**Hand-over after the visit: camera bonding**

The customer builds pulse-heat machines that bond a flexible circuit to a camera board. Their operators line the two up by hand and scrap too many. They want a motorised X-Y alignment stage with rotation, a lift and a heated nest for the board. They would take 50 a year, in small lots.

**Motion**
- X and Y: at least ±9 mm, in steps of 10 µm or finer at the joint.
- Rotation: a quarter turn to the operator for loading, plus ±5° of correction.
- Lift: at least 5 mm.
- From loading to bonding height in 3 s, before camera correction.
- X, Y and lift can be jogged by hand with the power off.

**Work**
- Board 12.6 × 22 × 1.2 mm, kept at 80 °C. Circuit 0.2 mm thick, up to 50 g with its tail.
- The head presses with 250 N. The board may sink 20 µm at most.
- The head's foot is 8 × 6 mm. Head and camera both come from above.
- The circuit's gripper takes 5 N downward in loading. A board 0.5 mm too thick must do no damage.

**Fit**
- Bed: four M4 on 200 × 120 mm, and two 4 mm pins (g6) 130 mm apart, 62 mm to the operator's right of the pattern's middle.
- Head axis 49.5 mm to the right of that middle. It bonds 115 to 130 mm above the bed.
- Room 390 × 230 × 150 mm. Only the loading swing may overhang the front.
- 6.5 kg at most, as one person lifts it in under the head.
- 24 V, 150 W, and vacuum of -60 kPa by 4 mm tube. Drivers to suit, guard and stop button are in the host machine.
- Clean, dry room.

**Money and shop**
- Selling price about €8,000, so about €4,500 to make.
- We are a small precision machine shop with three-axis mills and no wire erosion. One fitter assembles with hand tools.

# The design

## What the bond asks for

There are two very different loads. The circuit weighs 50 g (0.5 N) and must be placed in steps of 10 µm. The board takes 250 N and must hardly sink. If one stack does both jobs, every fine bearing carries the press force.

| Choice | Option | Result |
|---|---|---|
| Layout | X, Y, rotation and lift all under the board | 10 + 63 + 9 + 34 + 54 + 14 + 18 = 202 mm high; the limit is 150 |
| | **Circuit on X-Y-rotation, board on its own lift** | 135 mm; the press force bypasses the fine axes |
| Lift | Upright screw under the nest | motor 20 + housing 31 + bearing wall 11 + nut 14.5 + travel 7.6 = 84 mm; there are 76 between base and carrier |
| | **Lying screw and 1:2 wedge** | fits, and halves the screw's load |
| Rotation | Worm table | one arc-minute of backlash is 30 µm at the 104.5 mm tip |
| | **Direct torque motor with encoder** | no gear play; dearer |
| X and Y drive | Linear motors with encoders | two more encoders and servo amplifiers |
| | **Steppers on ball screws, open loop** | 5 µm a full step, at less cost |

The cost aim decides the last row. Money goes into one encoder, on the axis where an angle error is multiplied by the arm.

## Two equal stages

X and Y are one design, 30 mm high with an 80 × 80 mm table. A 6 × 1 ground ball screw gives 1 mm / 200 = 5 µm a full step. A 2 mm lead would give 10 µm and leave no margin. Crossed-roller guides of 12 × 6 mm section carry the table, with four set screws for preload. Limit sensors switch at ±10 mm and solid stops stand at ±10.5 mm.

The moving load is about 2 kg. Reaching 12.5 mm/s in 0.05 s takes 2 × 0.25 = 0.5 N, so guide friction and cable drag dominate; the axis is rated at 30 N. At 0.3 A the NEMA 11 gives 0.035 N m, of which bearings and nut take about 0.01. That leaves 2π × 0.025 / 0.001 = 157 N, or about 150 N after losses. The screw bearings are rated at 1.1 kN.

Motors sit in line with their screws. Width is then 136 + 70 = 206 mm, so no belt is needed to fold a motor back. A knob on each rear shaft gives the hand jog.

## Turning the circuit

The torque motor's magnets turn in a 79 mm drum on one 20 × 36 × 8 crossed-roller bearing. Taking the rotor as 0.5 kg at 50 mm, reaching 90°/s in 0.05 s needs 0.00125 × 31 = 0.04 N m. The motor gives 0.4 continuous and 1.0 peak. A pin in an arc groove stops the swing at -100° and +50°.

## A holder that gives way

The steel holder is 5 mm thick. Its lower opening is 14 × 12 mm, 3 mm clear round the head's foot when centred. The opening has 1.6 mm milled corners because we have no wire erosion. The suction slot covers 30 mm², and 30 × 0.06 = 1.8 N against 0.5 N of payload.

A thick board would bend a fixed arm. So a 37 N spring pulls the holder block into a fork, 4 mm in front of the heel it tips on. The board lifts it at roughly 37 × 4 / 46.5 = 3.2 N plus the arm's weight. It can rise about 1 mm before its lugs meet two strips. Pressed down at the tip, it stays seated to about 37 × 11 / 50.5 = 8 N.

## Carrying 250 N on a wedge

With about 12 N of nest weight, the wedge pushes back with 262 / 2 = 131 N. The screw needs 131 × 0.001 / 2π + 0.01 = 0.031 N m. The short NEMA 17 gives 0.065 at its set 0.5 A. Three pairs of crossed-roller guides run level, along the slope and upright.

The anvil stands 20 mm off the lift's middle and the guides stand at ±15 mm, so the nearer one carries 250 × 35 / 30 = 292 N. The worst roller is estimated at 110 N of its 270 N rating, still to be tested. A lift centred under the head would push its 110 mm carrier 19.5 mm into the drum's path.

The nest works from parked at -4.2 mm to bonding at +1.6 mm. It must drop before long moves, because the holder's tip lies in a notch of the nest insert.

## Keeping the heat at the board

A 20 W cartridge heats an 18 × 50 × 8 mm brass plate under the anvil. A 3 mm phenolic pad lies below. At 60 K it passes about 0.3 × 0.0009 / 0.003 × 60 = 5.4 W. An air gap of 3.5 mm surrounds the plate. The board is laid against two fences, and a suction groove in the anvil holds it down with about 4 N.

## Materials and making at 50 a year

No casting or press tool pays back at this number. Aluminium meets the mass limit: a steel base plate alone would add 1.7 kg.

| Pieces | Material | Process |
|---|---|---|
| Base, stage bodies and tables, nut brackets, motor and lift housings, adapter, rotary base, encoder cover, disc, holder block, riser, lift bodies, sensor block, carrier, nest | aluminium 6061-T6 | milled, anodised |
| Spacer | aluminium 6061-T6 | laser-cut |
| Drum, stator hub, knobs | aluminium 6061-T6 | turned |
| Retainers, clamp ring, rotor shaft, bearing cap | steel C45 | turned |
| Holder, nest insert, anvil | 42CrMo4 | milled; anvil hardened and ground |
| Side and end covers, strips, dog hanger, stage dogs, hood, socket bracket | steel DC01 | laser-cut, some bent |
| Lift dog | steel C45 | laser-cut, bent, hardened |
| Home flag; sensor post | stainless 301; 420 | laser-cut; post hardened |
| Terminal bracket | steel S355 | laser-cut, bent, nickelled |
| Heater plate; pad; lead block | brass; phenolic laminate; acetal | milled |
| Sensor boards; holder spring | FR4; spring steel | made to drawing; coiled |

Both sloping rail seats of the wedge are cut in one set-up on an angle plate, so three axes suffice. The lift head's bearing bore shares a set-up with the face that takes the motor housing.

Bought in are the motors, ball screws, guides, bearings, couplings, encoder, sensors, heater, fittings and connectors. All three straight axes share one screw, bearing pair, retainer and coupling.

## Leads, assembly and service

Each stepper and its sensor board run to one 12-pin socket on the base. The Y leads hang in a loop clamped at both ends. Motor, encoder and home-sensor leads of the rotary unit go straight to the host.

1. Press the dowels into the base; fit the sockets.
2. Build X, then the spacer and Y, then the adapter. Each nut floats in its bracket and is tightened last, on its mounted screw.
3. Build the rotary unit aside and bolt it on.
4. Build the lift aside, put it on its riser, then on the base.
5. Add carrier, pad, heater, anvil and nest; then the disc with its holder, and last the home sensor.

The lift's covers and hood come off with button screws; the right side cover only after hood, sensor block and dog hanger. Its dog has slots for setting its upper limit.

## Check against the brief

- **X and Y travel ±9 mm:** met, ±10 to the sensors.
- **Step 10 µm:** met, 5 µm a full step; the 20-bit encoder resolves under 1 µm at the tip. Accuracy is to be tested.
- **Quarter turn and ±5°:** met, 100° one way and 50° the other. A 5° correction uses 85.5 × sin 5° = 7.5 mm of Y's travel.
- **Lift 5 mm:** met, 5.8 mm.
- **3 s:** met by calculation; 18 / 12.5 + 5.8 / 6 = 2.4 s, or 2.5 s with 0.05 s of ramps for each move.
- **Hand jog:** met, three knobs.
- **250 N, 20 µm:** the drive holds it. Sinking is estimated at 10 to 14 µm, to be tested; the give of screw, nut, bearings, guides and carrier must first be summed.
- **80 °C:** power and evenness to be tested. The pad's loss is small, but the two M3 screws through it also carry heat into the carrier.
- **50 g:** 1.8 N of suction against 0.5 N. Whether a tail hanging to one side peels the circuit off the narrow slot is to be tested; if it does, the holder needs a rest for the tail.
- **5 N, thick board:** met, with about 8 N and about 1 mm.
- **Head access and bonding height:** met for a circuit up to 1.5 mm off centre in the holder, as at 5° of turn the holder's corner keeps only 1.7 mm to the side of its notch; the joint lies at 121 mm, within 115 to 130.
- **Bed:** screw holes met, on 200 × 120 mm. The pin holes, 130 mm apart, are both round: H7 on g6 leaves 4 µm for pitch error at worst, so one must become a slot. Two of the bed's screws lie under the carrier and need an L-key.
- **Room:** met, 347 × 206 × 135 mm of 390 × 230 × 150 in the bonding pose. Loading overhangs the front.
- **Mass:** met on an estimated 5.7 kg of 6.5.
- **Vacuum:** met, push-in fittings for 4 mm tube.
- **24 V, 150 W:** theta's peak and the heater take 91 + 20 = 111 W, and the steppers up to 2 × 1.1 × 24 = 53 W, which is too much. The host's amplifier must be limited to 1.5 A: 36 + 20 + 53 + 2 = 111 W with the sensors. Stepper draw in that moment is to be tested.
- **Clean, dry room:** met; the tables and the lift's covers keep dust off the guides, though a table at its stop uncovers 3.5 mm of rail.
- **Cost:** not costed; parts and shop hours must be priced against €4,500 before release. Open-loop steppers, twin stages and the shared screw drive serve it.

Trade-offs, with what stays open:
- X, Y and lift can't notice a lost step until they home again, so the controller must check their home sensors in every cycle.
- The lift has no brake. If the stop cuts current under 250 N, the load's 0.021 N m beats 0.01 of friction and the nest can sink. This is open: the lift motor needs a brake, unless the buyer can make the head lift first.
- With X at its stop, the drum clears the carrier by 0.5 mm.
- Vacuum drillings leave thin walls: 0.7 mm in the holder's tab, 0.9 mm in the holder block and 1.5 mm in the carrier.

design.py (build123d, millimetres) builds the pieces and their assembly, and ends with product, the parts list, where each made piece names the folder of its shop programs. Its other words: bodies: what moves as one, the first standing still; joins: how the copies of a body hold; joints: a tree, each at 0 in the pose drawn; after: joints that move first; stops: copies that meet at the end of a range; loops: pins that close a linkage; couples: gears, screws, belts and cables; followers: pushed along until they touch; springs: their two ends; cables: drawn only; order: each copy with the way it comes from, and how far; show: about six seconds of the product at work; along: threaded on before the wire is fixed; part_of: the larger machine; carries: the load of its use; yearly: how many are made in a year; spec: the ratings, loads, sizes and flows of such a product; drives: what moves each axis; tools: tool points with their payload; unit: two parts of one bought reducer or screw. Part 1 of 3:

FILE: design.py
"""Camera bonding alignment stage: an X-Y-theta stack with a vacuum holder, and a wedge lift with a heated nest."""
from collections import defaultdict
from math import asin, atan, cos, degrees, radians, sin, sqrt, tan
from typing import NamedTuple

from build123d import *


# ---------------------------------------------------------------- Sizes
EDGE = 0.5  # chamfer on the stages' edges
LEAD_IN = 0.3  # at the mouths of dowel holes and bearing bores
PLAY = 0.04  # comes off a spigot that slips in
SLIP = 0.02  # oversize reamer for the loose end of a dowel
PRESS = 0.02  # undersize reamer for its fast end
NIP = 0.2  # left under a bearing's clamp, so that the screws squeeze the ring
DOWEL = 3

BASE_L, BASE_W, BASE_T = 240, 140, 10
BASE_BOLTS = (100, 60)

# Linear stage: x along the travel from the table's middle, z from the underside
STAGE, STAGE_H, TRAVEL = 80, 30, 10.5
X_AT, Y_AT, SPACER_T = -53, -48.5, 3
HALF = STAGE / 2
BODY_END, BODY_CORNER, BODY_SIDE, RIDGE_TOP, FLOOR = -59, 10.5, 17, 23.3, 17.3
VEE_HALF, VEE_ANGLE, UNDERCUT = 14, 30, (30, 0.3)
WELL_X, WELL_HALF, WELL_Z = (-48, 30), 19.5, 4.5  # room for screw, nut and board
LEAD_NOTCH_W, PLUG_BAY_Y, BODY_CLIP = 6.4, 10.5, (-25, 12.5)  # open way of the sensor lead, and its clip
STAGE_BOLTS = (35, 32.5)  # the table uncovers two at each end of its travel
TABLE_BOLTS, STAGE_DOWELS = 25, 22
LIP_Z, TABLE_UNDER, KEEL_Z, KEEL_L = 17.7, 23.8, 17.9, 5
GUIDE_Y, GUIDE_Z = 29, 20.5
PRELOAD_X, PRELOAD_GAP = (-30, -10, 10, 30), 0.2
SCREW_Z = 15
BRACKET_X, BRACKET_L, BRACKET_BOLT = -24.5, 16, 12.5
SLEEVE_D, SLEEVE_H, SLEEVE_Y, LEDGE_Z = 8, 6, -7, 10  # the two stops
SENSOR_Y, SENSOR_PITCH, BOARD_T = 15, 12, 1
LIMIT_BOARD = dict(x=(-35.5, 22), y=(-6.5, 4.2), screws=[(-22, -0.5), (18, -0.5)], socket=(-32, -0.5), sensors=[-SENSOR_PITCH, 0, SENSOR_PITCH])  # the table uncovers its plug
DOG_T, DOG_FOOT, DOG_DROP, DOG_HALF, DOG_TIP = 0.8, 10, 16.6, 6, 2
DOG_TAPER, DOG_SCREWS = (7, 12), [(-3, -5.5), (3, -5.5)]

# Crossed-roller guide, size 2 (VR2): 12 x 6 over both rails, holes at 15 pitch
RAIL, RAIL_GAP, RAIL_HOLE, ROLLER, ROLLER_PITCH = 6, 0.3, 3.5, 2, 4
LONG_RAIL, LONG_HOLES = 66, (-22.5, -7.5, 7.5, 22.5)
MEDIUM_RAIL, MEDIUM_HOLES = 45, (-15, 0, 15)
SHORT_RAIL, SHORT_HOLES = 30, (-7.5, 7.5)
CAGE_STOP_M, CAGE_STOP_L, CAGE_STOP_TAP, CAGE_STOP_HEAD = 2, 3, 4, (5, 1.5)  # screws in a rail's ends, whose heads close the groove

# Screw drive, the same on X, Y and lift: z from the bearing wall's face toward the motor, y up
SCREW_D, LEAD, SCREW_TIP, JOURNAL, THREAD_END, STUB_D, STUB_END = 6, 1, -66.5, 4, 5, 3, 10.5
THRUST_D, THRUST_W, SPIGOT_L, WALL_T = 12, 4, 1, 11
THRUST_SEAT, LOCK_NUT_L = SPIGOT_L + 2 * THRUST_W, SPIGOT_L + THREAD_END
NUT_D, NUT_L, FLANGE_D, FLANGE_T, FLANGE_FLATS, NUT_BOLTS = 11, 11, 23, 3.5, 15, 8.5  # 0601 flanged ball nut
RETAINER_T, RETAINER_BOLTS = 2.5, 8.3
COUPLING_D, COUPLING_Z, COUPLING_L, CLAMP_Y, CLAMP_Z = 14, 5.5, 15, -4.3, (8, 18)
PILOT, SHAFT = 22, 5  # NEMA 11 and NEMA 17
HOUSING_L, HOUSING_W, HOUSING_H, HOUSING_CORNER = 26, 44, 28, 3
HOUSING_BOLTS = [(x, y) for x in (-19, 19) for y in (5, -10.5)]
SMALL_MOTOR = dict(side=28, length=39, corner=0.8, bolts=11.5, tap=(2.5, 4), recess=(6.4, 0.6), rotor=15, shaft=15)  # NEMA 11
LARGE_MOTOR = dict(side=42, length=20, corner=4, bolts=15.5, tap=(3, 4.5), recess=(9, 1.5), rotor=25, shaft=20)  # NEMA 17
LIFT_HOUSING_L = HOUSING_L + LARGE_MOTOR["shaft"] - SMALL_MOTOR["shaft"]
MOTOR_CAPS, SHAFT_REAR, SHAFT_FLAT = (7, 6.5), 11, 2
KNOB_D, KNOB_L, KNOB_HUB_D, KNOB_HUB_L, KNOB_GAP = 19, 11, 12, 5.5, 1
FLUTE_COUNT, FLUTE_D, FLUTE_DEPTH = 30, 2, 0.4

# Rotary unit: from its axis and its underside
THETA_AT, THETA_POSE, ADAPTER_T = -36, -1.5, 9
ADAPTER_REAR = -37
DRUM_D, DRUM_Z, ROTARY_H, FOOT_T, FOOT_REAR, FOOT_STEP, ROTARY_BOLTS = 79, 7.5, 34, 7, -51, (-40.5, 4.5), 36.5
DRUM_R = DRUM_D / 2
COVER_FRONT, COVER_TOP, COVER_BOLTS = -17, 29, [(-46.3, -35), (-46.3, 35)]
LEAD_CLAMP_X, LEAD_CLAMP_W, LEAD_CLAMP_Z = (-26, 3.5), 6, 2
MOTOR_LEAD, ENCODER_LEAD, LEAD_D = (-20.5, 3.6), (-37, 12.5), 3.5
GROMMET_D, GROMMET_L, GROMMET_Y, GROMMET_GRIP, LEAD_GRIP = 5.5, 4, -29, 0.2, 0.3
CROSS_BORE, CROSS_D, CROSS_W, CROSS_Z = 20, 36, 8, 16  # crossed-roller bearing 2008
CROSS_TOP = CROSS_Z + CROSS_W
STATOR_BORE, STATOR_D, STATOR_Z, STATOR_H, MAGNET_D = 46, 64, 13, 10, 72
HUB_D, HUB_BORE, HUB_PILOT_L, HUB_BOLTS, RING_BOLTS, RING_T = 49, 32, 2, 21, 20.5, 2
CEILING, SHOULDER_D, ROTOR_PILOT, ROTOR_BOLTS, NOSE_Z, CAP_Z = 29, 25, 6, 6.8, 12, 5.5
ROTOR_ANGLES = (60, 150, 210, 300)  # uneven, so that drum, shaft and cap go together one way only
THETA_STOPS, STOP_R, STOP_DEEP, ARC_W, ARC_Z = (-100, 50), 9.5, 4.5, 4.2, 1.5  # a pin under the cap runs in an arc of the base
SCALE_D, SCALE_BORE, SCALE_T, SCALE_SEAT = 77, 66, 1, 1.2
HEAD_BOLTS = [(-45.5, -9), (-45.5, 9)]

# Disc and holder: x from the rotary axis, z from each piece's underside
DISC_D, DISC_T, DISC_BOLTS = 70, 10, 29.5
DISC_DOWEL = (0, 18)
FORK_X, FORK_HALF, FORK_H, CHANNEL_X, CHANNEL_HALF, CHANNEL_Z = (31.5, 54), 15, 15, -3.5, 10, 5
STRIP_T, STRIP_BOLTS = 1.5, (34.3, 51.2)
LUG_X, BLOCK_FRONT, BLOCK_HALF, JOINT_X = (39, 44), 52, 9.9, 61.5
GIVE_GAP, HEEL_H, HEEL_RELIEF, HEEL_LEAD, NOTCH_LEAD = 0.12, 1.8, 0.6, 0.4, 0.8  # the block tips on its heel until its lugs meet the strips
BLOCK_H = FORK_H - CHANNEL_Z - GIVE_GAP
GIVE = degrees(asin(GIVE_GAP / (LUG_X[1] - LUG_X[0])))  # 1 mm at the board
NOTCH_REAR, NOTCH_FRONT, NOTCH_FLARE = LUG_X[0] - 0.05, LUG_X[1] + 0.05, 2
HOLDER_T, HOLDER_HALF, HOLDER_TIP = 5, 10, 104.5
TAB_X, TAB_HALF, TAB_T = 46, 7.5, 3
TAB_RELIEF_X, TAB_RELIEF_HALF, TAB_RELIEF = 43, 8, 0.2  # in the fork's floor
WINDOW_X, OPENING_X, WINDOW_HALF, WINDOW_LIP = (71.5, 101.5), (79.5, 93.5), 6, 1.6
HOLDER_SCREW, HOLDER_PINS = (57.5, 0), [(56.5, -5.5), (56.5, 5.5)]
PORT_X, PORT_Z = 41.5, 5
PASSAGE_Z = 5.5  # passes over the O-ring's gland
BLOCK_SCREW, STEM_D, STEM_L, SPRING_SEAT = (43, 4), 4, 8, 3.5  # a shoulder screw and its spring pull the block down into the fork
STEM_HEAD = 6  # swings between the drum and the nest's corner
HOLDER_SPRING = dict(wire=0.9, outer=6.2, active_coils=3, free_length=9, fitted_length=STEM_L - CHANNEL_Z + SPRING_SEAT)  # 37 N: the holder gives at 4 N on the board
SUCTION_L, SUCTION_W, SUCTION_DEPTH = 14, 2.2, 0.3  # holds 1.8 N at -60 kPa
TRANSFER = (49.8, -3)  # where the vacuum crosses into the holder
ELBOW_D, ELBOW_R, ELBOW_NECK, ELBOW_LEGS = 11, 10, 5, (7, 11)
FLAG_X, FLAG_W, FLAG_T, FLAG_BOLTS = (-44, -14), 10, 1.5, (-22.3, -17.3)
POST_X, POST_Y, POST_W, POST_H, POST_T = -37, 52.5, 18, 62, 2
FORK_BOLT = (-7.8, 4)

# Lift: from the middle of its underside
LIFT_AT, WEDGE_RATIO = 69.5, 2
LIFT_PARK, LIFT_BOND = -4.2, 1.6  # the two working heights
LIFT_LIMITS = (-4.9, 1.9)  # the limit sensors switch outside them
LIFT_DOWN, LIFT_UP = 5.4, 2.2  # and the rigid stops lie outside those
SLOPE = degrees(atan(1 / WEDGE_RATIO))
RISER_L, RISER_W, RISER_H, RISER_BOLTS, RISER_DOWELS, CORNER = 90, 80, 22, (37.5, 20), [(32, -15), (32, 15)], 5
SOLE_HALF, SOLE_END, SOLE_T, LIFT_BOLTS, LIFT_HALF, LIFT_H, SKIN = 30, 40, 8.5, 25, 24, 54, 1
WALL_Y, WALL_TOP, HEAD_Y, HEAD_TOP, HEAD_WEB, LIFT_SCREW_Z = (-39, -33), 48, 41, 39.5, 6, 26
LIFT_GUIDE, RELIEF, LEVEL_Z, RAMP_Z = 15, 0.5, 12, 32.5  # at bonding height the level and sloping cages are centred under the anvil
LEVEL_Y, RAMP_SHIFT, UPRIGHT_Z = (1, 4), 4, (33, 34.5)  # middles of the inner and outer rails; the table's lie uphill of the wedge's
WEDGE_ENDS, WEDGE_TOP, WEDGE_CREST, NUT_FLOAT = (-17, HEAD_Y - WALL_T - LIFT_DOWN * WEDGE_RATIO), 38, (12.5, 42), 0.5
SOLE_LIP, SOLE_LIP_END, STOP_SLOT = 23.8, 21.5, (3.5, -28.5)
DECK_HALF, DECK_Y, DECK_Z, DECK_LIP, DECK_BOLTS = 25.5, (-27, 24), 46, 23.5, (12, 16)
DECK_PAD, DECK_FOOT, DECK_VAULT = 22, 21, 44
SIDE_SCREWS = [(y, z) for y in (-36, 36) for z in (11.5, 36.5)]
END_SCREWS = [(-20, 4), (20, 4), (-5, 43), (5, 43)]
HANGER_T, HANGER_Y, HANGER_FOOT, HANGER_SCREWS, BLADE_SCREWS = 2, (23, 31), 22, [(4.5, 50), (19, 50)], [(27.5, 30.5), (27.5, 35.5)]
BLADE_X, BLADE_Z, BLADE_TIP, BLADE_TOP = 39, (24, 27), 38.3, 38.5
BLADE_ADJUST = 0.5  # slots, each way, to set the upper limit
HOOD_X, HOOD_Y, HOOD_Z, HOOD_RETURN = 43, (29.5, 49), (8, 45), 7
MOUNT_Y, MOUNT_Z, MOUNT_BOLTS, HOOD_BOLTS = (41, 48.5), (10.5, 42.5), (16, 35), (21.5, 29.5)
LIFT_BOARD_Z, BLADE_H = BLADE_Z[0], BLADE_Z[1] - BLADE_Z[0]
LIFT_BOARD = dict(x=(-13.5, 18.5), y=(-2.7, 10.5), screws=[(0, 7), (15, 4)], socket=(-10, 6), sensors=[LIFT_LIMITS[0], 0, LIFT_LIMITS[1] + BLADE_H])  # lower limit, home, upper limit

# Carrier: from the lift's middle. Nest: from the anvil's middle
CARRIER_L, CARRIER_W, CARRIER_T, DUCT_HALF, DUCT_H = 110, 130, 14, 10, 6
GRIP_X, GRIP_IN, GRIP_DEPTH = (-20, 0), 20, 8
ANVIL_AT = 49.5
NEST_X, NEST_Y, NEST_H, NEST_STEP, NEST_WALL = (-35, 50), (-52, 58), 19, 10, 30
NEST_BOLTS = [(10, -37.5), (10, 37.5)]
NEST_DOWELS = [(30, -42), (30, 48)]
HEARTH, HEATER_PLATE, PAD_T, HEATER_BOLTS = (12.5, 28.5), (9, 25, 8), 3, [(0, -20), (0, 20)]
HEATER_D, HEATER_L, HEATER_Z = 4, 15, 5
ANVIL, ANVIL_BOLTS = (6, 18, 7), [(0, -14.5), (0, 14.5)]
WORK, WORK_T = (6.3, 11), 1.2  # the camera board; at bonding height it meets a 0.2 flexible circuit under the holder
FENCE_H, FENCE_T, FENCE_Y, RUN_OUT = 0.7, 2, (-4, 7), 1  # two edges that the board is laid against
NEST_PORT, NEST_GROOVE = (-3, 6.5), (4.8, 7.7)  # suction under the board holds 4 N at -60 kPa
NEST_PORT_Z, BAY_Y, BAY_HALF, BAY_Z = 9.5, 32, 6, 5  # its fitting lies in a bay of the carrier
NEST_PASSAGE_X, NEST_PASSAGE_D = -4.2, 2.4  # passes beside the heater plate's screw
INSERT_X, INSERT_Y, INSERT_T, NOTCH_X, NOTCH_HALF = (12, 42), (-22, 38), 5, 22, 13.3
INSERT_DOWELS, INSERT_BOLTS = [(30, -16), (30, 32)], [(37, -10), (37, 25)]
SHELF_Y, SHELF_W, SHELF_T, SHELF_FOOT, SHELF_DROP, SHELF_L = 36.5, 20, 2, 12, 22, 33.5
SHELF_BOLTS, SHELF_CORNER, TIE_Z = [(-7, -6.5), (-7, 6.5)], 1, -11.3
TERMINAL_X, TERMINAL, TERMINAL_BOLTS, TERMINAL_SEAT, POLE_PITCH, POLE_Z = 21.5, (24, 20, 15.5), [(-9.5, 0), (9.5, 0)], 12, 3.5, 4.7
PANEL_AT, PANEL_W, PANEL_H, PANEL_FOOT, PANEL_T = (7, 64), 54, 24, 14, 1.5
SOCKET_X, SOCKET_Z, SOCKET_D, SOCKET_L, PANEL_BOLTS = (-17, 0, 17), 14, 11, 10, [(-8.5, -9), (8.5, -9)]
SOCKET_FLAT = 4.7  # keeps a socket from turning
SOCKET_HOLE, SOCKET_HOLE_TOP = SOCKET_D + 0.3, SOCKET_Z + SOCKET_FLAT + 0.2
CLIP_AT, CLIP_TURNS, CLIP_REACH, CLIP_Z = [(-70, 55), (60, 55), (6, 25)], (0, 0, 90), 8, 4

X_Z = BASE_T
Y_Z = X_Z + STAGE_H + SPACER_T
ROTARY_Z = Y_Z + STAGE_H + ADAPTER_T
LIFT_Z = BASE_T + RISER_H
CARRIER_Z = LIFT_Z + LIFT_H
NEST_Z = CARRIER_Z + CARRIER_T
BEAM_Z = ADAPTER_T + ROTARY_H + DISC_T + FLAG_T / 2  # the home fork's slot, above the Y table

# ISO metric screws
PITCH = {1.6: 0.35, 2: 0.4, 2.5: 0.45, 3: 0.5, 4: 0.7, 6: 1.0}
CLEARANCE = {1.6: 1.8, 2: 2.4, 2.5: 2.9, 3: 3.4, 4: 4.5, 6: 6.6}
HEAD = {1.6: 3, 2: 3.8, 2.5: 4.5, 3: 5.5, 4: 7, 6: 10}
COUNTERBORE = {1.6: 3.3, 2: 4.3, 2.5: 5, 3: 6, 4: 8, 6: 12}
KEY = {1.6: 1.5, 2: 1.5, 2.5: 2, 3: 2.5, 4: 3, 6: 5}
DRILL_POINT = 140

UP, DOWN, EAST, WEST, NORTH, SOUTH = (0, 0, 1), (0, 0, -1), (1, 0, 0), (-1, 0, 0), (0, 1, 0), (0, -1, 0)
CUT = Mode.SUBTRACT


# ---------------------------------------------------------------- Features
class Holes(NamedTuple):
    """A pattern of like holes: where each one's mouth is, and the way that the tool goes in."""
    kind: str  # drill, flat, tap, ream or bore
    d: float
    depth: float
    at: list
    along: tuple = DOWN
    seat: tuple = (0, 0)  # counterbore: diameter, depth
    sink: float = 0  # countersink: diameter

    @property
    def core(self):
        """Diameter and depth of the drill that goes first."""
        if self.kind == "tap":
            return round(self.d - PITCH[self.d], 2), self.depth + 1.6 * PITCH[self.d]
        if self.kind == "ream":
            return round(self.d - 0.2, 1), self.depth + 0.6
        return (self.d - 0.5 if self.kind == "bore" else self.d), self.depth

    @property
    def mouth(self):
        return self.sink or (self.d + 2 * LEAD_IN if self.kind in ("ream", "bore") else 0)


def tapped(m, depth, at, along=DOWN):
    return Holes("tap", m, depth, at, along)


def tapped_through(m, wall, at, along=DOWN):
    return Holes("tap", m, wall + 2.1 * PITCH[m], at, along)


def for_screw(m, wall, at, along=DOWN, sunk=0):
    return Holes("drill", CLEARANCE[m], wall + 0.2, at, along, (COUNTERBORE[m], sunk) if sunk else (0, 0))


def countersunk(m, wall, at, along=DOWN):
    return Holes("drill", CLEARANCE[m], wall + 0.2, at, along, sink=2.24 * m)


def reamed(d, depth, at, along=DOWN):
    return Holes("ream", d, depth + 0.3, at, along)


def for_dowel(deep, at, along=DOWN, d=DOWEL):
    """Blind: the dowel is pressed to the end of the reamed length."""
    return Holes("ream", d - PRESS, deep, at, along)


def level(points, z, dx=0):
    return [(x + dx, y, z) for x, y in points]


def corners(x, y=None):
    return [(i * x, j * (y or x)) for i, j in ((-1, -1), (1, -1), (1, 1), (-1, 1))]


def bolt_circle(r, count=4, start=45):
    return [(r * cos(radians(start + k * 360 / count)), r * sin(radians(start + k * 360 / count))) for k in range(count)]


def outline(points, plane):
    """A sketch through points (u, v) or (u, v, corner radius)."""
    with BuildSketch(plane, mode=Mode.PRIVATE) as sketch:
        flat = [p[:2] for p in points]
        clockwise = sum(a[0] * b[1] - b[0] * a[1] for a, b in zip(flat, flat[1:] + flat[:1])) < 0
        Polygon(*(flat[::-1] if clockwise else flat), align=None)
        for u, v, radius in (p for p in points if len(p) == 3):
            fillet(sketch.vertices().sort_by_distance((u, v, 0))[0], radius)
    return sketch.sketch


def rectangle(x0, x1, y0, y1, corner=0, radius=0):
    c = corner
    if c:
        return [(x0 + c, y0), (x1 - c, y0), (x1, y0 + c), (x1, y1 - c), (x1 - c, y1), (x0 + c, y1), (x0, y1 - c), (x0, y0 + c)]
    return [(x, y, radius) if radius else (x, y) for x, y in ((x0, y0), (x1, y0), (x1, y1), (x0, y1))]


def centred(half_x, half_y=None, **how):
    return rectangle(-half_x, half_x, -(half_y or half_x), half_y or half_x, **how)


def both_sides(points):
    """An outline from its half at positive u."""
    return points + [(-p[0], *p[1:]) for p in reversed(points)]


def prism(points, start, end, plane=Plane.XY, mode=Mode.ADD):
    extrude(outline(points, plane.offset(start)), end - start, dir=plane.z_dir, mode=mode)


def turned(points, mode=Mode.ADD):
    revolve(outline(points, Plane.XZ), Axis.Z, mode=mode)


def rounds(d, start, end, at=((0, 0),), plane=Plane.XY, mode=Mode.ADD):
    with Locations(*[plane.location * Pos(u, v, (start + end) / 2) for u, v in at]):
        Cylinder(d / 2, abs(end - start), mode=mode)


def hexagon(flats):
    return bolt_circle(flats / sqrt(3), 6, 0)


def drill(holes):
    for h in holes.values():
        d, depth = h.core
        flat = h.kind in ("flat", "bore")
        side = [(h.d / 2, 0)]
        if h.seat[0]:
            side = [(h.seat[0] / 2, 0), (h.seat[0] / 2, h.seat[1]), (h.d / 2, h.seat[1])]
        elif h.mouth:
            side = [(h.mouth / 2, 0), (h.d / 2, (h.mouth - h.d) / 2)]
        side.append((h.d / 2, h.depth))
        if depth > h.depth:
            side += [(d / 2, h.depth), (d / 2, depth)]
        tip = depth if flat else depth + d / 2 / tan(radians(DRILL_POINT / 2))
        tool = Solid.revolve(outline([(0, 0), *side, (0, tip)], Plane.XZ).face(), 360, Axis.Z)
        with Locations(*[Plane(p, z_dir=h.along) for p in h.at]):
            add(tool, mode=CUT)


# ---------------------------------------------------------------- Base
STAGE_PINS = [(-STAGE_DOWELS, 0), (STAGE_DOWELS, 0)]
BASE_HOLES = dict(
    host=for_screw(4, BASE_T, level(corners(*BASE_BOLTS), BASE_T), sunk=4.5),
    levelling=tapped_through(4, BASE_T, level(corners(BASE_L / 2 - 5, BASE_W / 2 - 5), BASE_T)),
    spare=tapped_through(4, BASE_T, level([(-97.5, -50.5), (-22.5, -50.5), (0, -65), (27, -65), (110, 61.5), (110, 41.5)], BASE_T)),
    spare_small=tapped_through(3, BASE_T, level([(5, -45), (96.5, -65.3)], BASE_T)),
    host_dowel=reamed(4, BASE_T, level([(62, -65), (62, 65)], BASE_T)),
    end=tapped(4, 8, [(BASE_L / 2, y, BASE_T / 2) for y in (-47.5, -12.5)], WEST),
    stage=tapped_through(3, BASE_T, level(corners(*STAGE_BOLTS), BASE_T, X_AT)),
    stage_dowels=for_dowel(7.5, level(STAGE_PINS, BASE_T, X_AT)),
    riser=tapped_through(4, BASE_T, level(corners(*RISER_BOLTS), BASE_T, LIFT_AT)),
    riser_dowels=for_dowel(7.5, level(RISER_DOWELS, BASE_T, LIFT_AT), d=4),
    wiring=tapped_through(3, BASE_T, level([(PANEL_AT[0] + x, PANEL_AT[1] + y) for x, y in PANEL_BOLTS] + CLIP_AT, BASE_T)),
)


def make_base_plate(holes=BASE_HOLES):
    with BuildPart() as piece:
        prism(centred(BASE_L / 2, BASE_W / 2, corner=1), 0, BASE_T)
        drill(holes)
    return piece.part


def make_socket_bracket():
    t = PANEL_T
    with BuildPart() as piece:
        prism([(-PANEL_FOOT, 0), (0, 0, 2 * t), (0, PANEL_H), (-t, PANEL_H), (-t, t, t), (-PANEL_FOOT, t)], -PANEL_W / 2, PANEL_W / 2, Plane.YZ)
        rounds(SOCKET_HOLE, 0, t, [(x, SOCKET_Z) for x in SOCKET_X], Plane.XZ, CUT)
        prism(rectangle(-PANEL_W / 2, PANEL_W / 2, SOCKET_HOLE_TOP, PANEL_H), 0, t, Plane.XZ)
        rounds(CLEARANCE[3], 0, t, PANEL_BOLTS, mode=CUT)
    return piece.part


# ---------------------------------------------------------------- Linear stage, twice
STAGE_DRIVE = Plane((BODY_END, 0, SCREW_Z), x_dir=SOUTH, z_dir=WEST)
LIFT_DRIVE = Plane((0, HEAD_Y, LIFT_SCREW_Z), x_dir=WEST, z_dir=NORTH)


def on_face(drive, points):
    return [tuple(drive.from_local_coords(p)) for p in points]


def bearing_wall(drive):
    inward = tuple(-drive.z_dir)
    return dict(
        shaft=Holes("drill", 9, WALL_T + 0.2, on_face(drive, [(0, 0)]), inward),
        bearings=Holes("bore", THRUST_D, THRUST_SEAT, on_face(drive, [(0, 0)]), inward),
        retainer=tapped(2, 4.5, on_face(drive, bolt_circle(RETAINER_BOLTS)), inward),
    )


RAIL_SEAT = GUIDE_Z - RAIL / 2
LEDGE_X, SLEEVE_AT = BRACKET_X - FLANGE_T - TRAVEL, (BRACKET_X + BRACKET_L + TRAVEL + SLEEVE_D / 2, SLEEVE_Y)
BODY_HOLES = dict(
    mount=for_screw(3, BODY_SIDE, level(corners(*STAGE_BOLTS), BODY_SIDE), sunk=12),
    dowels=reamed(DOWEL + SLIP, WELL_Z, level(STAGE_PINS, UNDERCUT[1]), UP),
    rails=tapped(2, 5, [(x, s * (GUIDE_Y - RAIL_HOLE), RAIL_SEAT) for s in (-1, 1) for x in LONG_HOLES]),
    stop=tapped_through(3, WELL_Z, level([SLEEVE_AT], UNDERCUT[1]), UP),
    board=tapped_through(2, WELL_Z, [(x, SENSOR_Y + y, UNDERCUT[1]) for x, y in LIMIT_BOARD["screws"]], UP),
    **bearing_wall(STAGE_DRIVE),
    housing=tapped(3, 8, on_face(STAGE_DRIVE, HOUSING_BOLTS), EAST),
    clip=tapped(3, 7, [(BODY_CLIP[0], HALF, BODY_CLIP[1])], SOUTH),
)


def make_stage_body(holes=BODY_HOLES):
    flare = (RIDGE_TOP - FLOOR) * tan(radians(VEE_ANGLE))
    ridge = GUIDE_Y - RAIL
    with BuildPart() as piece:
        section = [UNDERCUT, (UNDERCUT[0], 0), (HALF, 0), (HALF, BODY_SIDE), (GUIDE_Y, BODY_SIDE), (GUIDE_Y, RAIL_SEAT), (ridge, RAIL_SEAT), (ridge, RIDGE_TOP)]
        prism(both_sides(section), BODY_END, HALF, Plane.YZ)
        ends = piece.edges().filter_by(Axis.Z).filter_by(lambda e: abs(e.center().Y) > HALF - 0.1).group_by(Axis.X)
        chamfer(ends[0], BODY_CORNER)
        chamfer(piece.edges().filter_by(Axis.Z).filter_by(lambda e: abs(e.center().Y) > HALF - 0.1).group_by(Axis.X)[-1], EDGE)
        prism(rectangle(*WELL_X, -WELL_HALF, WELL_HALF, radius=4.5), LEDGE_Z, RIDGE_TOP, mode=CUT)
        (x0, x1), notch, out = WELL_X, WELL_X[0] + LEAD_NOTCH_W, HALF + 1
        floor = [(LEDGE_X, -WELL_HALF, 4.5), (x1, -WELL_HALF, 4.5), (x1, WELL_HALF, 4.5), (notch, WELL_HALF, 3), (notch, out), (x0, out), (x0, PLUG_BAY_Y, 4.5), (LEDGE_X, PLUG_BAY_Y)]
        prism(floor, WELL_Z, RIDGE_TOP, mode=CUT)  # the nut's flange stops on the ledge; the finished sensor lead is laid into the notch
        prism(both_sides([(VEE_HALF, FLOOR), (VEE_HALF + flare, RIDGE_TOP)]), 0, HALF, Plane.YZ, CUT)
        drill(holes)
    return piece.part


TABLE_T = STAGE_H - TABLE_UNDER
RAIL_TOP = GUIDE_Z + RAIL / 2
KEEL_HALF = VEE_HALF - 0.4
KEEL_ROOT = KEEL_HALF + (TABLE_UNDER - KEEL_Z) * tan(radians(VEE_ANGLE))
TABLE_HOLES = dict(
    stack=tapped(3, 4.8, level(corners(*STAGE_BOLTS[::-1]), STAGE_H, Y_AT - X_AT)),
    inner=tapped_through(4, TABLE_T, level(corners(TABLE_BOLTS), STAGE_H)),
    dowels=for_dowel(4.5, level([p[::-1] for p in STAGE_PINS], STAGE_H, Y_AT - X_AT)),
    rails=for_screw(3, STAGE_H - RAIL_TOP, [(x, s * (GUIDE_Y + RAIL_HOLE), STAGE_H) for s in (-1, 1) for x in LONG_HOLES], sunk=3.3),
    bracket=for_screw(3, TABLE_T, [(BRACKET_X + BRACKET_BOLT, s * NUT_BOLTS, STAGE_H) for s in (-1, 1)], sunk=3.3),
    dog=tapped_through(2, TABLE_T, [(x, SENSOR_Y + y, STAGE_H) for x, y in DOG_SCREWS]),
    preload=tapped_through(3, HALF - GUIDE_Y - RAIL, [(x, -HALF, GUIDE_Z) for x in PRELOAD_X], NORTH),
)


def make_stage_table(holes=TABLE_HOLES):
    lip = GUIDE_Y + RAIL
    with BuildPart() as piece:
        prism(centred(HALF, corner=EDGE), LIP_Z, STAGE_H)
        chamfer(piece.edges().group_by(Axis.Z)[-1], EDGE)
        prism(rectangle(-lip - PRELOAD_GAP, lip, LIP_Z, RAIL_TOP), -HALF, HALF, Plane.YZ, CUT)
        prism(rectangle(-GUIDE_Y, GUIDE_Y, LIP_Z, TABLE_UNDER), -HALF, HALF, Plane.YZ, CUT)
        prism(both_sides([(KEEL_HALF, KEEL_Z), (KEEL_ROOT, TABLE_UNDER)]), HALF - KEEL_L, HALF, Plane.YZ)
        drill(holes)
    return piece.part


BRACKET_TOP = TABLE_UNDER - SCREW_Z
BRACKET_HOLES = dict(
    nut=Holes("drill", NUT_D + NUT_FLOAT, BRACKET_L + 0.2, [(0, 0, 0)]),  # the nut lines up on the mounted screw, and is tightened last, through the well behind the table
    flange=tapped(3, 5.5, [(s * NUT_BOLTS, 0, 0) for s in (-1, 1)]),
    table=tapped(3, 6, [(s * NUT_BOLTS, BRACKET_TOP, -BRACKET_BOLT) for s in (-1, 1)], SOUTH),
)


def make_nut_bracket(holes=BRACKET_HOLES):
    half, low, corner = FLANGE_D / 2, -FLANGE_FLATS / 2, 3.5
    with BuildPart() as piece:
        prism(both_sides([(half - corner, low), (half, low + corner), (half, BRACKET_TOP)]), -BRACKET_L, 0)
        drill(holes)
    return piece.part


HOUSING_WEB, HOUSING_NOTCH = 7, 3.2
HOUSING_HOLES = dict(
    pilot=Holes("bore", PILOT, HOUSING_L + 0.5, [(0, 0, 0)], UP),
    motor=Holes("drill", 2.7, HOUSING_L + 0.2, level(corners(SMALL_MOTOR["bolts"]), 0), UP, (8, HOUSING_L - HOUSING_WEB)),
    mount=for_screw(3, HOUSING_L - HOUSING_NOTCH, level(HOUSING_BOLTS, 0), UP),
    key=Holes("drill", 5, 14, [(-HOUSING_W / 2, CLAMP_Y, z) for z in CLAMP_Z], EAST),  # reaches the coupling's screws
)


def make_motor_housing(holes=HOUSING_HOLES):
    with BuildPart() as piece:
        prism(both_sides([(HOUSING_W / 2, -HOUSING_H / 2), (HOUSING_W / 2, HOUSING_H / 2 - HOUSING_CORNER), (HOUSING_W / 2 - HOUSING_CORNER, HOUSING_H / 2)]), 0, HOUSING_L)
        for x, y in HOUSING_BOLTS:
            inner, outer = x - 3.3 * x / abs(x), 1.5 * x
            prism(rectangle(min(inner, outer), max(inner, outer), y - (3.5 if y > 0 else 8), y + 3.5, radius=2.2), HOUSING_L - HOUSING_NOTCH, HOUSING_L, mode=CUT)
        drill(holes)
    return piece.part


RETAINER_BORE = 9
RETAINER_HOLES = dict(screws=for_screw(2, RETAINER_T, level(bolt_circle(RETAINER_BOLTS), RETAINER_T)))


def make_bearing_retainer(holes=RETAINER_HOLES):  # its rim is the motor housing's pilot
    nose, rim, c = (THRUST_D - PLAY) / 2, (PILOT - PLAY) / 2, LEAD_IN
    with BuildPart() as piece:
        turned([(RETAINER_BORE / 2, -SPIGOT_L), (nose - c, -SPIGOT_L), (nose, c - SPIGOT_L), (nose, NIP), (rim, NIP), (rim, RETAINER_T - c), (rim - c, RETAINER_T), (RETAINER_BORE / 2, RETAINER_T)])
        drill(holes)
    return piece.part


FLUTES = bolt_circle((KNOB_D + FLUTE_D) / 2 - FLUTE_DEPTH, FLUTE_COUNT, 0)
KNOB_HOLES = dict(set_screw=tapped(3, KNOB_HUB_D / 2 - 0.8, [(0, -KNOB_HUB_D / 2, KNOB_HUB_L / 2)], NORTH))


def make_knob(holes=KNOB_HOLES, flutes=FLUTES):
    r, hub, bore = KNOB_D / 2, KNOB_HUB_D / 2, SHAFT / 2
    with BuildPart() as piece:
        turned([(bore, LEAD_IN), (bore + LEAD_IN, 0), (hub - EDGE, 0), (hub, EDGE), (hub, KNOB_HUB_L), (r - EDGE, KNOB_HUB_L), (r, KNOB_HUB_L + EDGE), (r, KNOB_L - EDGE), (r - EDGE, KNOB_L), (bore, KNOB_L)])
        if flutes:
            rounds(FLUTE_D, KNOB_HUB_L, KNOB_L, flutes, mode=CUT)
        drill(holes)
    return piece.part


def make_stage_dog():
    t = DOG_T
    with BuildPart() as piece:
        prism([(-DOG_FOOT, 0), (t / 2, 0, 2 * t), (t / 2, -DOG_DROP), (-t / 2, -DOG_DROP), (-t / 2, -t, t), (-DOG_FOOT, -t)], -DOG_HALF, DOG_HALF, Plane.YZ)
        prism(both_sides([(DOG_HALF, 0), (DOG_HALF, -DOG_TAPER[0]), (DOG_TIP, -DOG_TAPER[1]), (DOG_TIP, -DOG_DROP)]), -t, DOG_FOOT, Plane.XZ, Mode.INTERSECT)
        rounds(CLEARANCE[2], -t, 0, DOG_SCREWS, mode=CUT)
    return piece.part


def bare_board(board):
    with BuildPart() as piece:
        prism(rectangle(*board["x"], *board["y"]), 0, BOARD_T)
        rounds(2.2, 0, BOARD_T, board["screws"], mode=CUT)
    return piece.part


def make_limit_board():
    return bare_board(LIMIT_BOARD)


SPACER_OUTLINE = centred(HALF, corner=2)
SPACER_CUTS = {4: corners(*STAGE_BOLTS) + STAGE_PINS}


def flat_piece(points, thickness, cuts, holes=None):
    with BuildPart() as piece:
        prism(points, 0, thickness)
        for d, at in cuts.items():
            rounds(d, 0, thickness, at, mode=CUT)
        drill(holes or {})
    return piece.part


def make_spacer():
    return flat_piece(SPACER_OUTLINE, SPACER_T, SPACER_CUTS)


# ---------------------------------------------------------------- Rotary unit
OFFSET = THETA_AT - Y_AT
ROTARY_PINS = [(0, -30), (0, 30)]
POST_BOLTS = [(-5, ADAPTER_T / 2), (5, ADAPTER_T / 2)]
ADAPTER_HOLES = dict(
    mount=for_screw(4, ADAPTER_T, level(corners(TABLE_BOLTS), ADAPTER_T), sunk=4.5),
    dowels=reamed(DOWEL + SLIP, ADAPTER_T, [(x, X_AT - Y_AT, ADAPTER_T) for x, _ in STAGE_PINS]),
    rotary=tapped_through(3, ADAPTER_T, level(corners(ROTARY_BOLTS), ADAPTER_T, OFFSET)),
    rotary_dowels=for_dowel(7, level(ROTARY_PINS, ADAPTER_T, OFFSET)),
    post=tapped(3, 7, [(POST_X - Y_AT + x, POST_Y, z) for x, z in POST_BOLTS], SOUTH),
)


def make_adapter_plate(holes=ADAPTER_HOLES):
    left, right = POST_X - Y_AT - POST_W / 2, POST_X - Y_AT + POST_W / 2
    with BuildPart() as piece:
        prism(rectangle(ADAPTER_REAR, OFFSET + DRUM_R, -DRUM_R, DRUM_R, corner=1), 0, ADAPTER_T)
        prism(rectangle(left, right, 0, POST_Y), 0, ADAPTER_T)  # carries the sensor post
        fillet([piece.edges().filter_by(Axis.Z).sort_by_distance((x, DRUM_R, 0))[0] for x in (left, right)], 6.5)
        drill(holes)
    return piece.part


LEAD_CLAMP_BOLTS = [(x, -DRUM_R + LEAD_CLAMP_W / 2) for x in (-11, -1)]
ROTARY_HOLES = dict(
    mount=for_screw(3, FOOT_T, level(corners(ROTARY_BOLTS), FOOT_T)),
    dowels=reamed(DOWEL + SLIP, FOOT_T, level(ROTARY_PINS, FOOT_T)),
    pilot=Holes("bore", CROSS_D, HUB_PILOT_L + 0.5, [(0, 0, FOOT_T)]),
    hub=for_screw(3, FOOT_T, level(bolt_circle(HUB_BOLTS, start=0), 0), UP, sunk=3.3),
    cover=tapped_through(3, FOOT_STEP[1], level(COVER_BOLTS, FOOT_STEP[1])),
    head=tapped_through(2, FOOT_STEP[1], level(HEAD_BOLTS, FOOT_STEP[1])),
    clamp=countersunk(2, LEAD_CLAMP_Z, level(LEAD_CLAMP_BOLTS, 0), UP),
)


def make_rotary_base(holes=ROTARY_HOLES):
    slack = 2 * degrees(asin((ARC_W - DOWEL) / 4 / STOP_R))
    start, end = THETA_POSE + THETA_STOPS[0] + slack, THETA_POSE + THETA_STOPS[1] - slack
    with BuildPart() as piece:
        prism(rectangle(FOOT_REAR, DRUM_R, -DRUM_R, DRUM_R, corner=EDGE), 0, FOOT_T)
        prism(rectangle(FOOT_REAR, FOOT_STEP[0], -DRUM_R, DRUM_R), FOOT_STEP[1], FOOT_T, mode=CUT)
        prism(rectangle(FOOT_REAR, -31, -6.5, 6.5, radius=2.2), FOOT_STEP[1], FOOT_T, mode=CUT)  # for the read head's nose
        prism(rectangle(*LEAD_CLAMP_X, -DRUM_R - 5, LEAD_CLAMP_W - DRUM_R, radius=2.2), LEAD_CLAMP_Z, FOOT_T, mode=CUT)
        prism(rectangle(MOTOR_LEAD[0] - 2.3, MOTOR_LEAD[0] + 2.3, -DRUM_R, -18, radius=2.2), LEAD_CLAMP_Z, FOOT_T, mode=CUT)  # way of the motor lead
        with BuildSketch(Plane.XY.offset(ARC_Z)):  # its ends are theta's stops
            with BuildLine(mode=Mode.PRIVATE) as path:
                CenterArc((0, 0), STOP_R, start, end - start)
            SlotArc(path.edge(), ARC_W)
        extrude(amount=FOOT_T, mode=CUT)
        drill(holes)
    return piece.part


LEAD_CLAMP_HOLES = dict(
    screws=tapped_through(2, FOOT_T - LEAD_CLAMP_Z, level(LEAD_CLAMP_BOLTS, LEAD_CLAMP_Z), UP),
)


def make_lead_block(holes=LEAD_CLAMP_HOLES):
    x0, x1, back = LEAD_CLAMP_X[0] + 0.15, LEAD_CLAMP_X[1] - 0.15, LEAD_CLAMP_W - DRUM_R - 0.15
    with BuildPart() as piece:
        prism([(x0, -DRUM_R), (x1, -DRUM_R), (x1, back, 2.2), (x0, back, 2.2)], LEAD_CLAMP_Z, FOOT_T)
        prism(rectangle(MOTOR_LEAD[0] - LEAD_D / 2, MOTOR_LEAD[0] + LEAD_D / 2, -DRUM_R, back), 0, LEAD_CLAMP_Z + LEAD_D - LEAD_GRIP, mode=CUT)  # squeezes the motor's lead
        drill(holes)
    return piece.part


COVER_HOLES = dict(
    screws=Holes("drill", CLEARANCE[3], COVER_TOP - FOOT_STEP[1] + 0.2, level(COVER_BOLTS, COVER_TOP), seat=(6.5, 12.5)),
    lead=Holes("flat", GROMMET_D, 13, [(ENCODER_LEAD[0], -DRUM_R, ENCODER_LEAD[1])], NORTH),
)


def make_encoder_cover(holes=COVER_HOLES):
    gap, wall, scallop = 1, 1.5, 4
    with BuildPart() as piece:
        prism(rectangle(FOOT_REAR, COVER_FRONT, -DRUM_R, DRUM_R, corner=EDGE), FOOT_STEP[1], COVER_TOP)
        rounds(DRUM_D + 2 * gap, 0, COVER_TOP, mode=CUT)
        for s in (-1, 1):
            near, far = s * (ROTARY_BOLTS - scallop), s * (DRUM_R + 10)
            prism(rectangle(ENCODER_LEAD[0] - scallop, ENCODER_LEAD[0] + scallop, min(near, far), max(near, far), radius=scallop - 0.1), 0, COVER_TOP, mode=CUT)
        chamfer(piece.edges().filter_by(Axis.Z).filter_by(lambda e: abs(e.center().Y) > DRUM_R - 0.1 and abs(e.center().X - ENCODER_LEAD[0]) < scallop + 0.1), 0.8)
        prism(rectangle(FOOT_STEP[0] - 0.2, 0, -DRUM_R, DRUM_R), 0, FOOT_T + 0.2, mode=CUT)
        with BuildSketch() as room:  # for the read head and its lead
            Polygon(*rectangle(FOOT_REAR + wall, COVER_FRONT - 14, -30, 30), align=None)
            Circle(DRUM_R + gap + wall, mode=CUT)
            fillet(room.vertices().filter_by(lambda v: v.X < FOOT_REAR + 2 * wall), 3.2)
            Polygon(*rectangle(-33.5, 0, -DRUM_R, DRUM_R), align=None, mode=CUT)
            fillet(room.vertices().filter_by(lambda v: v.X > -34 and abs(v.Y) > 29.9), 3.2)
            fillet(room.vertices().filter_by(lambda v: v.X > -34 and abs(v.Y) < 26), 3.2)
        extrude(amount=COVER_TOP - 7, mode=CUT)
        prism(rectangle(HEAD_BOLTS[0][0], 0, -6.5, 6.5), 0, FOOT_T + 0.2, mode=CUT)  # passes the read head's nose
        drill(holes)
    return piece.part


HUB_HOLES = dict(
    base=tapped(3, 5.2, level(bolt_circle(HUB_BOLTS, start=0), FOOT_T), UP),
    ring=tapped(2, 5, level(bolt_circle(RING_BOLTS), CROSS_TOP - NIP)),
)


def make_stator_hub(holes=HUB_HOLES):
    pilot, seat, low, top, c = (CROSS_D - PLAY) / 2, (STATOR_BORE - PLAY) / 2, FOOT_T - HUB_PILOT_L, CROSS_TOP - NIP, EDGE
    with BuildPart() as piece:
        turned([(HUB_BORE / 2, low), (pilot - c, low), (pilot, low + c), (pilot, FOOT_T), (HUB_D / 2, FOOT_T), (HUB_D / 2, STATOR_Z), (seat, STATOR_Z), (seat, top - c), (seat - c, top),
                (CROSS_D / 2 + c, top), (CROSS_D / 2, top - c), (CROSS_D / 2, CROSS_Z), (HUB_BORE / 2, CROSS_Z)])
        drill(holes)
    return piece.part


RING_D = STATOR_BORE - 0.4
RING_HOLES = dict(screws=for_screw(2, RING_T, level(bolt_circle(RING_BOLTS), RING_T)))


def make_clamp_ring(holes=RING_HOLES):
    with BuildPart() as piece:
        turned(rectangle(HUB_BORE / 2, RING_D / 2, 0, RING_T))
        drill(holes)
    return piece.part


ROTOR_SCREWS = [bolt_circle(ROTOR_BOLTS, 1, angle)[0] for angle in ROTOR_ANGLES]
ROTOR_SHAFT_HOLES = dict(drum=tapped(2.5, 6.5, level(ROTOR_SCREWS, CEILING)), cap=tapped(2.5, 5, level(ROTOR_SCREWS, NOSE_Z), UP))


def make_rotor_shaft(holes=ROTOR_SHAFT_HOLES):  # its nose enters the bearing before the magnets reach the stator, then pilots the cap
    journal, nose, pilot, top = CROSS_BORE / 2, (CROSS_BORE - PLAY) / 2, (ROTOR_PILOT - PLAY) / 2, ROTARY_H + 2
    with BuildPart() as piece:
        turned([(0, NOSE_Z), (nose - EDGE, NOSE_Z), (nose, NOSE_Z + EDGE), (nose, CROSS_Z), (journal, CROSS_Z + LEAD_IN), (journal, CROSS_TOP), (SHOULDER_D / 2, CROSS_TOP), (SHOULDER_D / 2, CEILING),
                (pilot, CEILING), (pilot, top - EDGE), (pilot - EDGE, top), (0, top)])
        drill(holes)
    return piece.part


CAP_FLOOR = NOSE_Z - NIP
CAP_HOLES = dict(bolts=for_screw(2.5, CAP_FLOOR - CAP_Z, level(ROTOR_SCREWS, CAP_Z), UP, sunk=2.7), stop=for_dowel(STOP_DEEP, [(STOP_R, 0, CAP_Z)], UP))


def make_bearing_cap(holes=CAP_HOLES):
    rim, bore, c = SHOULDER_D / 2, CROSS_BORE / 2, LEAD_IN
    with BuildPart() as piece:
        turned([(0, CAP_Z), (rim - c, CAP_Z), (rim, CAP_Z + c), (rim, CROSS_Z - c), (rim - c, CROSS_Z), (bore + c, CROSS_Z), (bore, CROSS_Z - c), (bore, CAP_FLOOR), (0, CAP_FLOOR)])
        drill(holes)
    return piece.part


DISC_SCREWS = [(0, -DISC_BOLTS), (0, DISC_BOLTS)]
DRUM_HOLES = dict(
    bolts=for_screw(2.5, ROTARY_H - CEILING, level(ROTOR_SCREWS, ROTARY_H), sunk=2.7),
    disc=tapped_through(3, ROTARY_H - CEILING, level(DISC_SCREWS, ROTARY_H)),
    dowel=for_dowel(3.3, level([DISC_DOWEL], ROTARY_H)),
    rim=tapped(2.5, 4, level(bolt_circle(37), ROTARY_H)),
    spare=tapped(3, 3, level(bolt_circle(34.5, start=0), ROTARY_H)),
)


def make_drum(holes=DRUM_HOLES):
    inside, top, seat = MAGNET_D / 2 - 1.5, STATOR_Z + STATOR_H, DRUM_Z + SCALE_SEAT
    with BuildPart() as piece:
        turned([(SCALE_D / 2, DRUM_Z), (DRUM_R, DRUM_Z), (DRUM_R, ROTARY_H - EDGE), (DRUM_R - EDGE, ROTARY_H), (ROTOR_PILOT / 2, ROTARY_H), (ROTOR_PILOT / 2, CEILING),
                (inside, CEILING), (inside, top), (MAGNET_D / 2, top), (MAGNET_D / 2, seat + LEAD_IN), (MAGNET_D / 2 + LEAD_IN, seat), (SCALE_D / 2, seat)])
        drill(holes)
    return piece.part


# ---------------------------------------------------------------- Disc and holder
STRIP_Y = (FORK_HALF + CHANNEL_HALF) / 2
DISC_HOLES = dict(
    mount=for_screw(3, DISC_T, level(DISC_SCREWS, DISC_T), sunk=6.5),
    flag=tapped(2.5, 5.5, [(x, 0, DISC_T) for x in FLAG_BOLTS]),
    strips=tapped(2.5, 5.5, [(x, s * STRIP_Y, FORK_H) for s in (-1, 1) for x in STRIP_BOLTS]),
    channel=tapped_through(3, CHANNEL_Z, level([(15, 0), (28, 0)], CHANNEL_Z)),
    pilot=Holes("flat", ROTOR_PILOT, 2.5, [(0, 0, 0)], UP, sink=ROTOR_PILOT + 2 * LEAD_IN),
    dowel=reamed(DOWEL + SLIP, 5, level([DISC_DOWEL], 0), UP),
    block=Holes("drill", CLEARANCE[STEM_D], CHANNEL_Z + 0.2, level([BLOCK_SCREW], 0), UP, (7, SPRING_SEAT)),
    rim=tapped(3, 6, level(bolt_circle(DISC_D / 2, 1, 237), DISC_T / 2), (*bolt_circle(1, 1, 57)[0], 0)),
)

def make_disc(holes=DISC_HOLES):
    back, heel = NOTCH_REAR - HEEL_RELIEF, CHANNEL_Z + HEEL_H
    with BuildPart() as piece:
        rounds(DISC_D, 0, DISC_T)
        prism(rectangle(0, FORK_X[1], -FORK_HALF, FORK_HALF), 0, DISC_T)
        fillet([piece.edges().filter_by(Axis.Z).sort_by_distance((FORK_X[0], s * FORK_HALF, 0))[0] for s in (-1, 1)], 3.2)
        prism(rectangle(*FORK_X, -FORK_HALF, FORK_HALF), DISC_T, FORK_H)
        prism(rectangle(CHANNEL_X, FORK_X[1] + 5, -CHANNEL_HALF, CHANNEL_HALF, radius=2.2), CHANNEL_Z, FORK_H, mode=CUT)
        notch = [(FORK_HALF + 1, NOTCH_REAR), (FORK_HALF + 1, NOTCH_FRONT), (CHANNEL_HALF + NOTCH_FLARE, NOTCH_FRONT), (CHANNEL_HALF, NOTCH_FRONT + NOTCH_FLARE)]
        prism([(x, y) for y, x in both_sides(notch)], CHANNEL_Z, FORK_H, mode=CUT)
        relief = [(NOTCH_REAR, heel), (NOTCH_REAR, FORK_H), (back - NOTCH_LEAD, FORK_H), (back, FORK_H - NOTCH_LEAD), (back, heel + HEEL_LEAD), (NOTCH_REAR - HEEL_LEAD, heel + HEEL_LEAD)]
        prism(relief, -FORK_HALF, FORK_HALF, Plane.XZ, CUT)  # room for the lugs to tip back
        under_tab = rectangle(TAB_RELIEF_X, JOINT_X, -TAB_RELIEF_HALF, TAB_RELIEF_HALF, radius=2.2)
        prism(under_tab, CHANNEL_Z - TAB_RELIEF, CHANNEL_Z, mode=CUT)  # the holder's tab hangs free, so that the block alone seats
        drill(holes)
    return piece.part


STRIP_OUTLINE = rectangle(*FORK_X, STRIP_Y - FORK_HALF, FORK_HALF - STRIP_Y)
STRIP_CUTS = {2.7: [(x, 0) for x in STRIP_BOLTS]}


def make_strip():
    return flat_piece(STRIP_OUTLINE, STRIP_T, STRIP_CUTS)


FLAG_OUTLINE = rectangle(*FLAG_X, -FLAG_W / 2, FLAG_W / 2, corner=EDGE)
FLAG_CUTS = {CLEARANCE[2.5]: [(x, 0) for x in FLAG_BOLTS]}


def make_home_flag():
    return flat_piece(FLAG_OUTLINE, FLAG_T, FLAG_CUTS)


FORK_AT = POST_W / 2 - 3
POST_OUTLINE = both_sides([(POST_W / 2, 0.3), (POST_W / 2, POST_H - 2), (POST_W / 2 - 2, POST_H)])
POST_CUTS = {CLEARANCE[3]: POST_BOLTS, 3: [(0, 30.5)], 2: [(-6.3, 58.3)]}
POST_HOLES = dict(fork=tapped_through(2, POST_T, [(FORK_AT + FORK_BOLT[0], BEAM_Z + s * FORK_BOLT[1], POST_T) for s in (-1, 1)]))


def make_sensor_post(holes=POST_HOLES):
    return flat_piece(POST_OUTLINE, POST_T, POST_CUTS, holes)


GLAND_D, GLAND_DEPTH = 4.1, 0.8  # for a 2 x 1 O-ring
BLOCK_HOLES = dict(
    screw=countersunk(3, HOLDER_T - TAB_T, level([HOLDER_SCREW], HOLDER_T)),
    pins=reamed(2 + SLIP, HOLDER_T - TAB_T, level(HOLDER_PINS, HOLDER_T)),
    notch=Holes("flat", 2, 1, [(LUG_X[0] + 2, 0, BLOCK_H)]),
    transfer=Holes("drill", 1.5, PASSAGE_Z - TAB_T + 0.3, level([TRANSFER], TAB_T), UP, (GLAND_D, GLAND_DEPTH)),
    clamp=tapped(3, 5.5, level([BLOCK_SCREW], 0), UP),
    port=tapped(3, 4.5, [(PORT_X, -FORK_HALF, PORT_Z)], NORTH),
    inlet=Holes("drill", 1.6, FORK_HALF + TRANSFER[1] + 0.5, [(PORT_X, -FORK_HALF, PORT_Z)], NORTH),
    passage=Holes("drill", 1.6, TRANSFER[0] - LUG_X[0] + 0.5, [(LUG_X[0], TRANSFER[1], PASSAGE_Z)], EAST),
)


def make_holder_block(holes=BLOCK_HOLES):
    with BuildPart() as piece:
        plan = [(FORK_HALF, LUG_X[0]), (FORK_HALF, LUG_X[1]), (BLOCK_HALF, LUG_X[1], 2.2), (BLOCK_HALF, JOINT_X - 0.1 - EDGE), (BLOCK_HALF - EDGE, JOINT_X - 0.1)]
        prism([(p[1], p[0], *p[2:]) for p in both_sides(plan)], 0, BLOCK_H)
        ribs = [(5.2, BLOCK_FRONT), (5.7, BLOCK_FRONT + 1), (6.8, BLOCK_FRONT + 1), (7.3, BLOCK_FRONT), (FORK_HALF, BLOCK_FRONT), (FORK_HALF, JOINT_X)]
        prism([(x, y) for y, x in both_sides(ribs)], HOLDER_T, BLOCK_H, mode=CUT)
        prism(rectangle(LUG_X[0], LUG_X[0] + 1.8, -FORK_HALF, FORK_HALF), BLOCK_H - EDGE, BLOCK_H, mode=CUT)
        slot = [(TAB_HALF + 0.15, TAB_X - 0.5, 2.2), (TAB_HALF + 0.15, JOINT_X - 1.7), (TAB_HALF + 1.5, JOINT_X)]  # takes the holder's tab
        prism([(p[1], p[0], *p[2:]) for p in both_sides(slot)], 0, TAB_T, mode=CUT)
        drill(holes)
    return piece.part


def make_holder_spring():
    outer = HOLDER_SPRING["outer"]
    return make_ring(outer - 2 * HOLDER_SPRING["wire"], outer, HOLDER_SPRING["fitted_length"])


GALLERY_X, GALLERY_Y, GALLERY_Z, GALLERY_STEP = (64, 99), -8, 2.3, 81.5
WINDOW_SLOPE = degrees(atan((HOLDER_T - WINDOW_LIP) / (OPENING_X[0] - WINDOW_X[0])))
HOLDER_HOLES = dict(
    screw=tapped_through(3, TAB_T, level([HOLDER_SCREW], TAB_T)),
    pins=reamed(2 + SLIP, TAB_T, level(HOLDER_PINS, TAB_T)),
    transfer=Holes("drill", 1.5, TAB_T / 2, level([TRANSFER], TAB_T)),
    suction=Holes("drill", 1, GALLERY_Z, [(GALLERY_X[1], y, 0) for y in (-4.5, -2, 2, 4.5)], UP),
    sight=Holes("drill", 0.6, 3.6, [(96.8, y, 0) for y in (-2.8, -1.4, 0, 1.4, 2.8)], UP),
    tab=Holes("drill", 1.6, GALLERY_X[0] - TAB_X + 0.3, [(TAB_X, TRANSFER[1], TAB_T / 2)], EAST),
    root=Holes("drill", 1.6, HOLDER_HALF + TRANSFER[1] + 0.8, [(GALLERY_X[0], -HOLDER_HALF, GALLERY_Z)], NORTH),
    side=Holes("drill", 2, HOLDER_TIP - GALLERY_STEP, [(HOLDER_TIP, GALLERY_Y, GALLERY_Z)], WEST),
    side_end=Holes("drill", 1.6, GALLERY_STEP - GALLERY_X[0] + 0.3, [(GALLERY_STEP, GALLERY_Y, GALLERY_Z)], WEST),
    gallery=Holes("drill", 1.6, HOLDER_HALF + 5.3, [(GALLERY_X[1], -HOLDER_HALF, GALLERY_Z)], NORTH),
    tip=Holes("drill", 1.6, HOLDER_TIP - GALLERY_X[1], [(HOLDER_TIP, 0, 1.6)], WEST),
)


def make_holder(holes=HOLDER_HOLES):
    c = 0.7
    with BuildPart() as piece:
        plan = [(TAB_HALF, TAB_X, 2), (TAB_HALF, JOINT_X, 1.6), (HOLDER_HALF - c, JOINT_X), (HOLDER_HALF, JOINT_X + c), (HOLDER_HALF, HOLDER_TIP - c), (HOLDER_HALF - c, HOLDER_TIP)]
        prism([(p[1], p[0], *p[2:]) for p in both_sides(plan)], 0, HOLDER_T)
        prism(rectangle(TAB_X, JOINT_X, -HOLDER_HALF, HOLDER_HALF), TAB_T, HOLDER_T, mode=CUT)
        prism([(WINDOW_X[0], HOLDER_T), (sum(WINDOW_X) / 2, HOLDER_T - (WINDOW_X[1] - WINDOW_X[0]) / 2 * tan(radians(WINDOW_SLOPE))), (WINDOW_X[1], HOLDER_T)], -WINDOW_HALF, WINDOW_HALF, Plane.XZ, CUT)
        prism(rectangle(*OPENING_X, -WINDOW_HALF, WINDOW_HALF, radius=1.6), 0, HOLDER_T, mode=CUT)
        with BuildSketch():
            with Locations((GALLERY_X[1], 0)):
                SlotOverall(SUCTION_L, SUCTION_W, rotation=90)
        extrude(amount=SUCTION_DEPTH, mode=CUT)
        drill(holes)
    return piece.part


# ---------------------------------------------------------------- Riser and wedge lift
LIFT_PINS = [(-LIFT_BOLTS, 0), (LIFT_BOLTS, 0)]
RISER_HOLES = dict(
    mount=for_screw(4, RISER_H, level(corners(*RISER_BOLTS), RISER_H), sunk=9.5),
    dowels=reamed(4 + SLIP, RISER_H, level(RISER_DOWELS, RISER_H)),
    lift=tapped(3, 7, level(corners(LIFT_BOLTS), RISER_H)),
    lift_dowels=for_dowel(6.5, level(LIFT_PINS, RISER_H)),
)


def make_riser(holes=RISER_HOLES):
    with BuildPart() as piece:
        prism(centred(RISER_L / 2, RISER_W / 2, corner=CORNER), 0, RISER_H)
        drill(holes)
    return piece.part


# In each of the three pairs of guides the inner rails lie against a rib and the outer ones against lips; set screws in the +x lip set the preload.
# With 250 N on the anvil the worst roller bears 110 N of its static rating of 270 N.
INNER, OUTER = LIFT_GUIDE - RAIL_HOLE, LIFT_GUIDE + RAIL_HOLE  # the rails' screws, from the middle
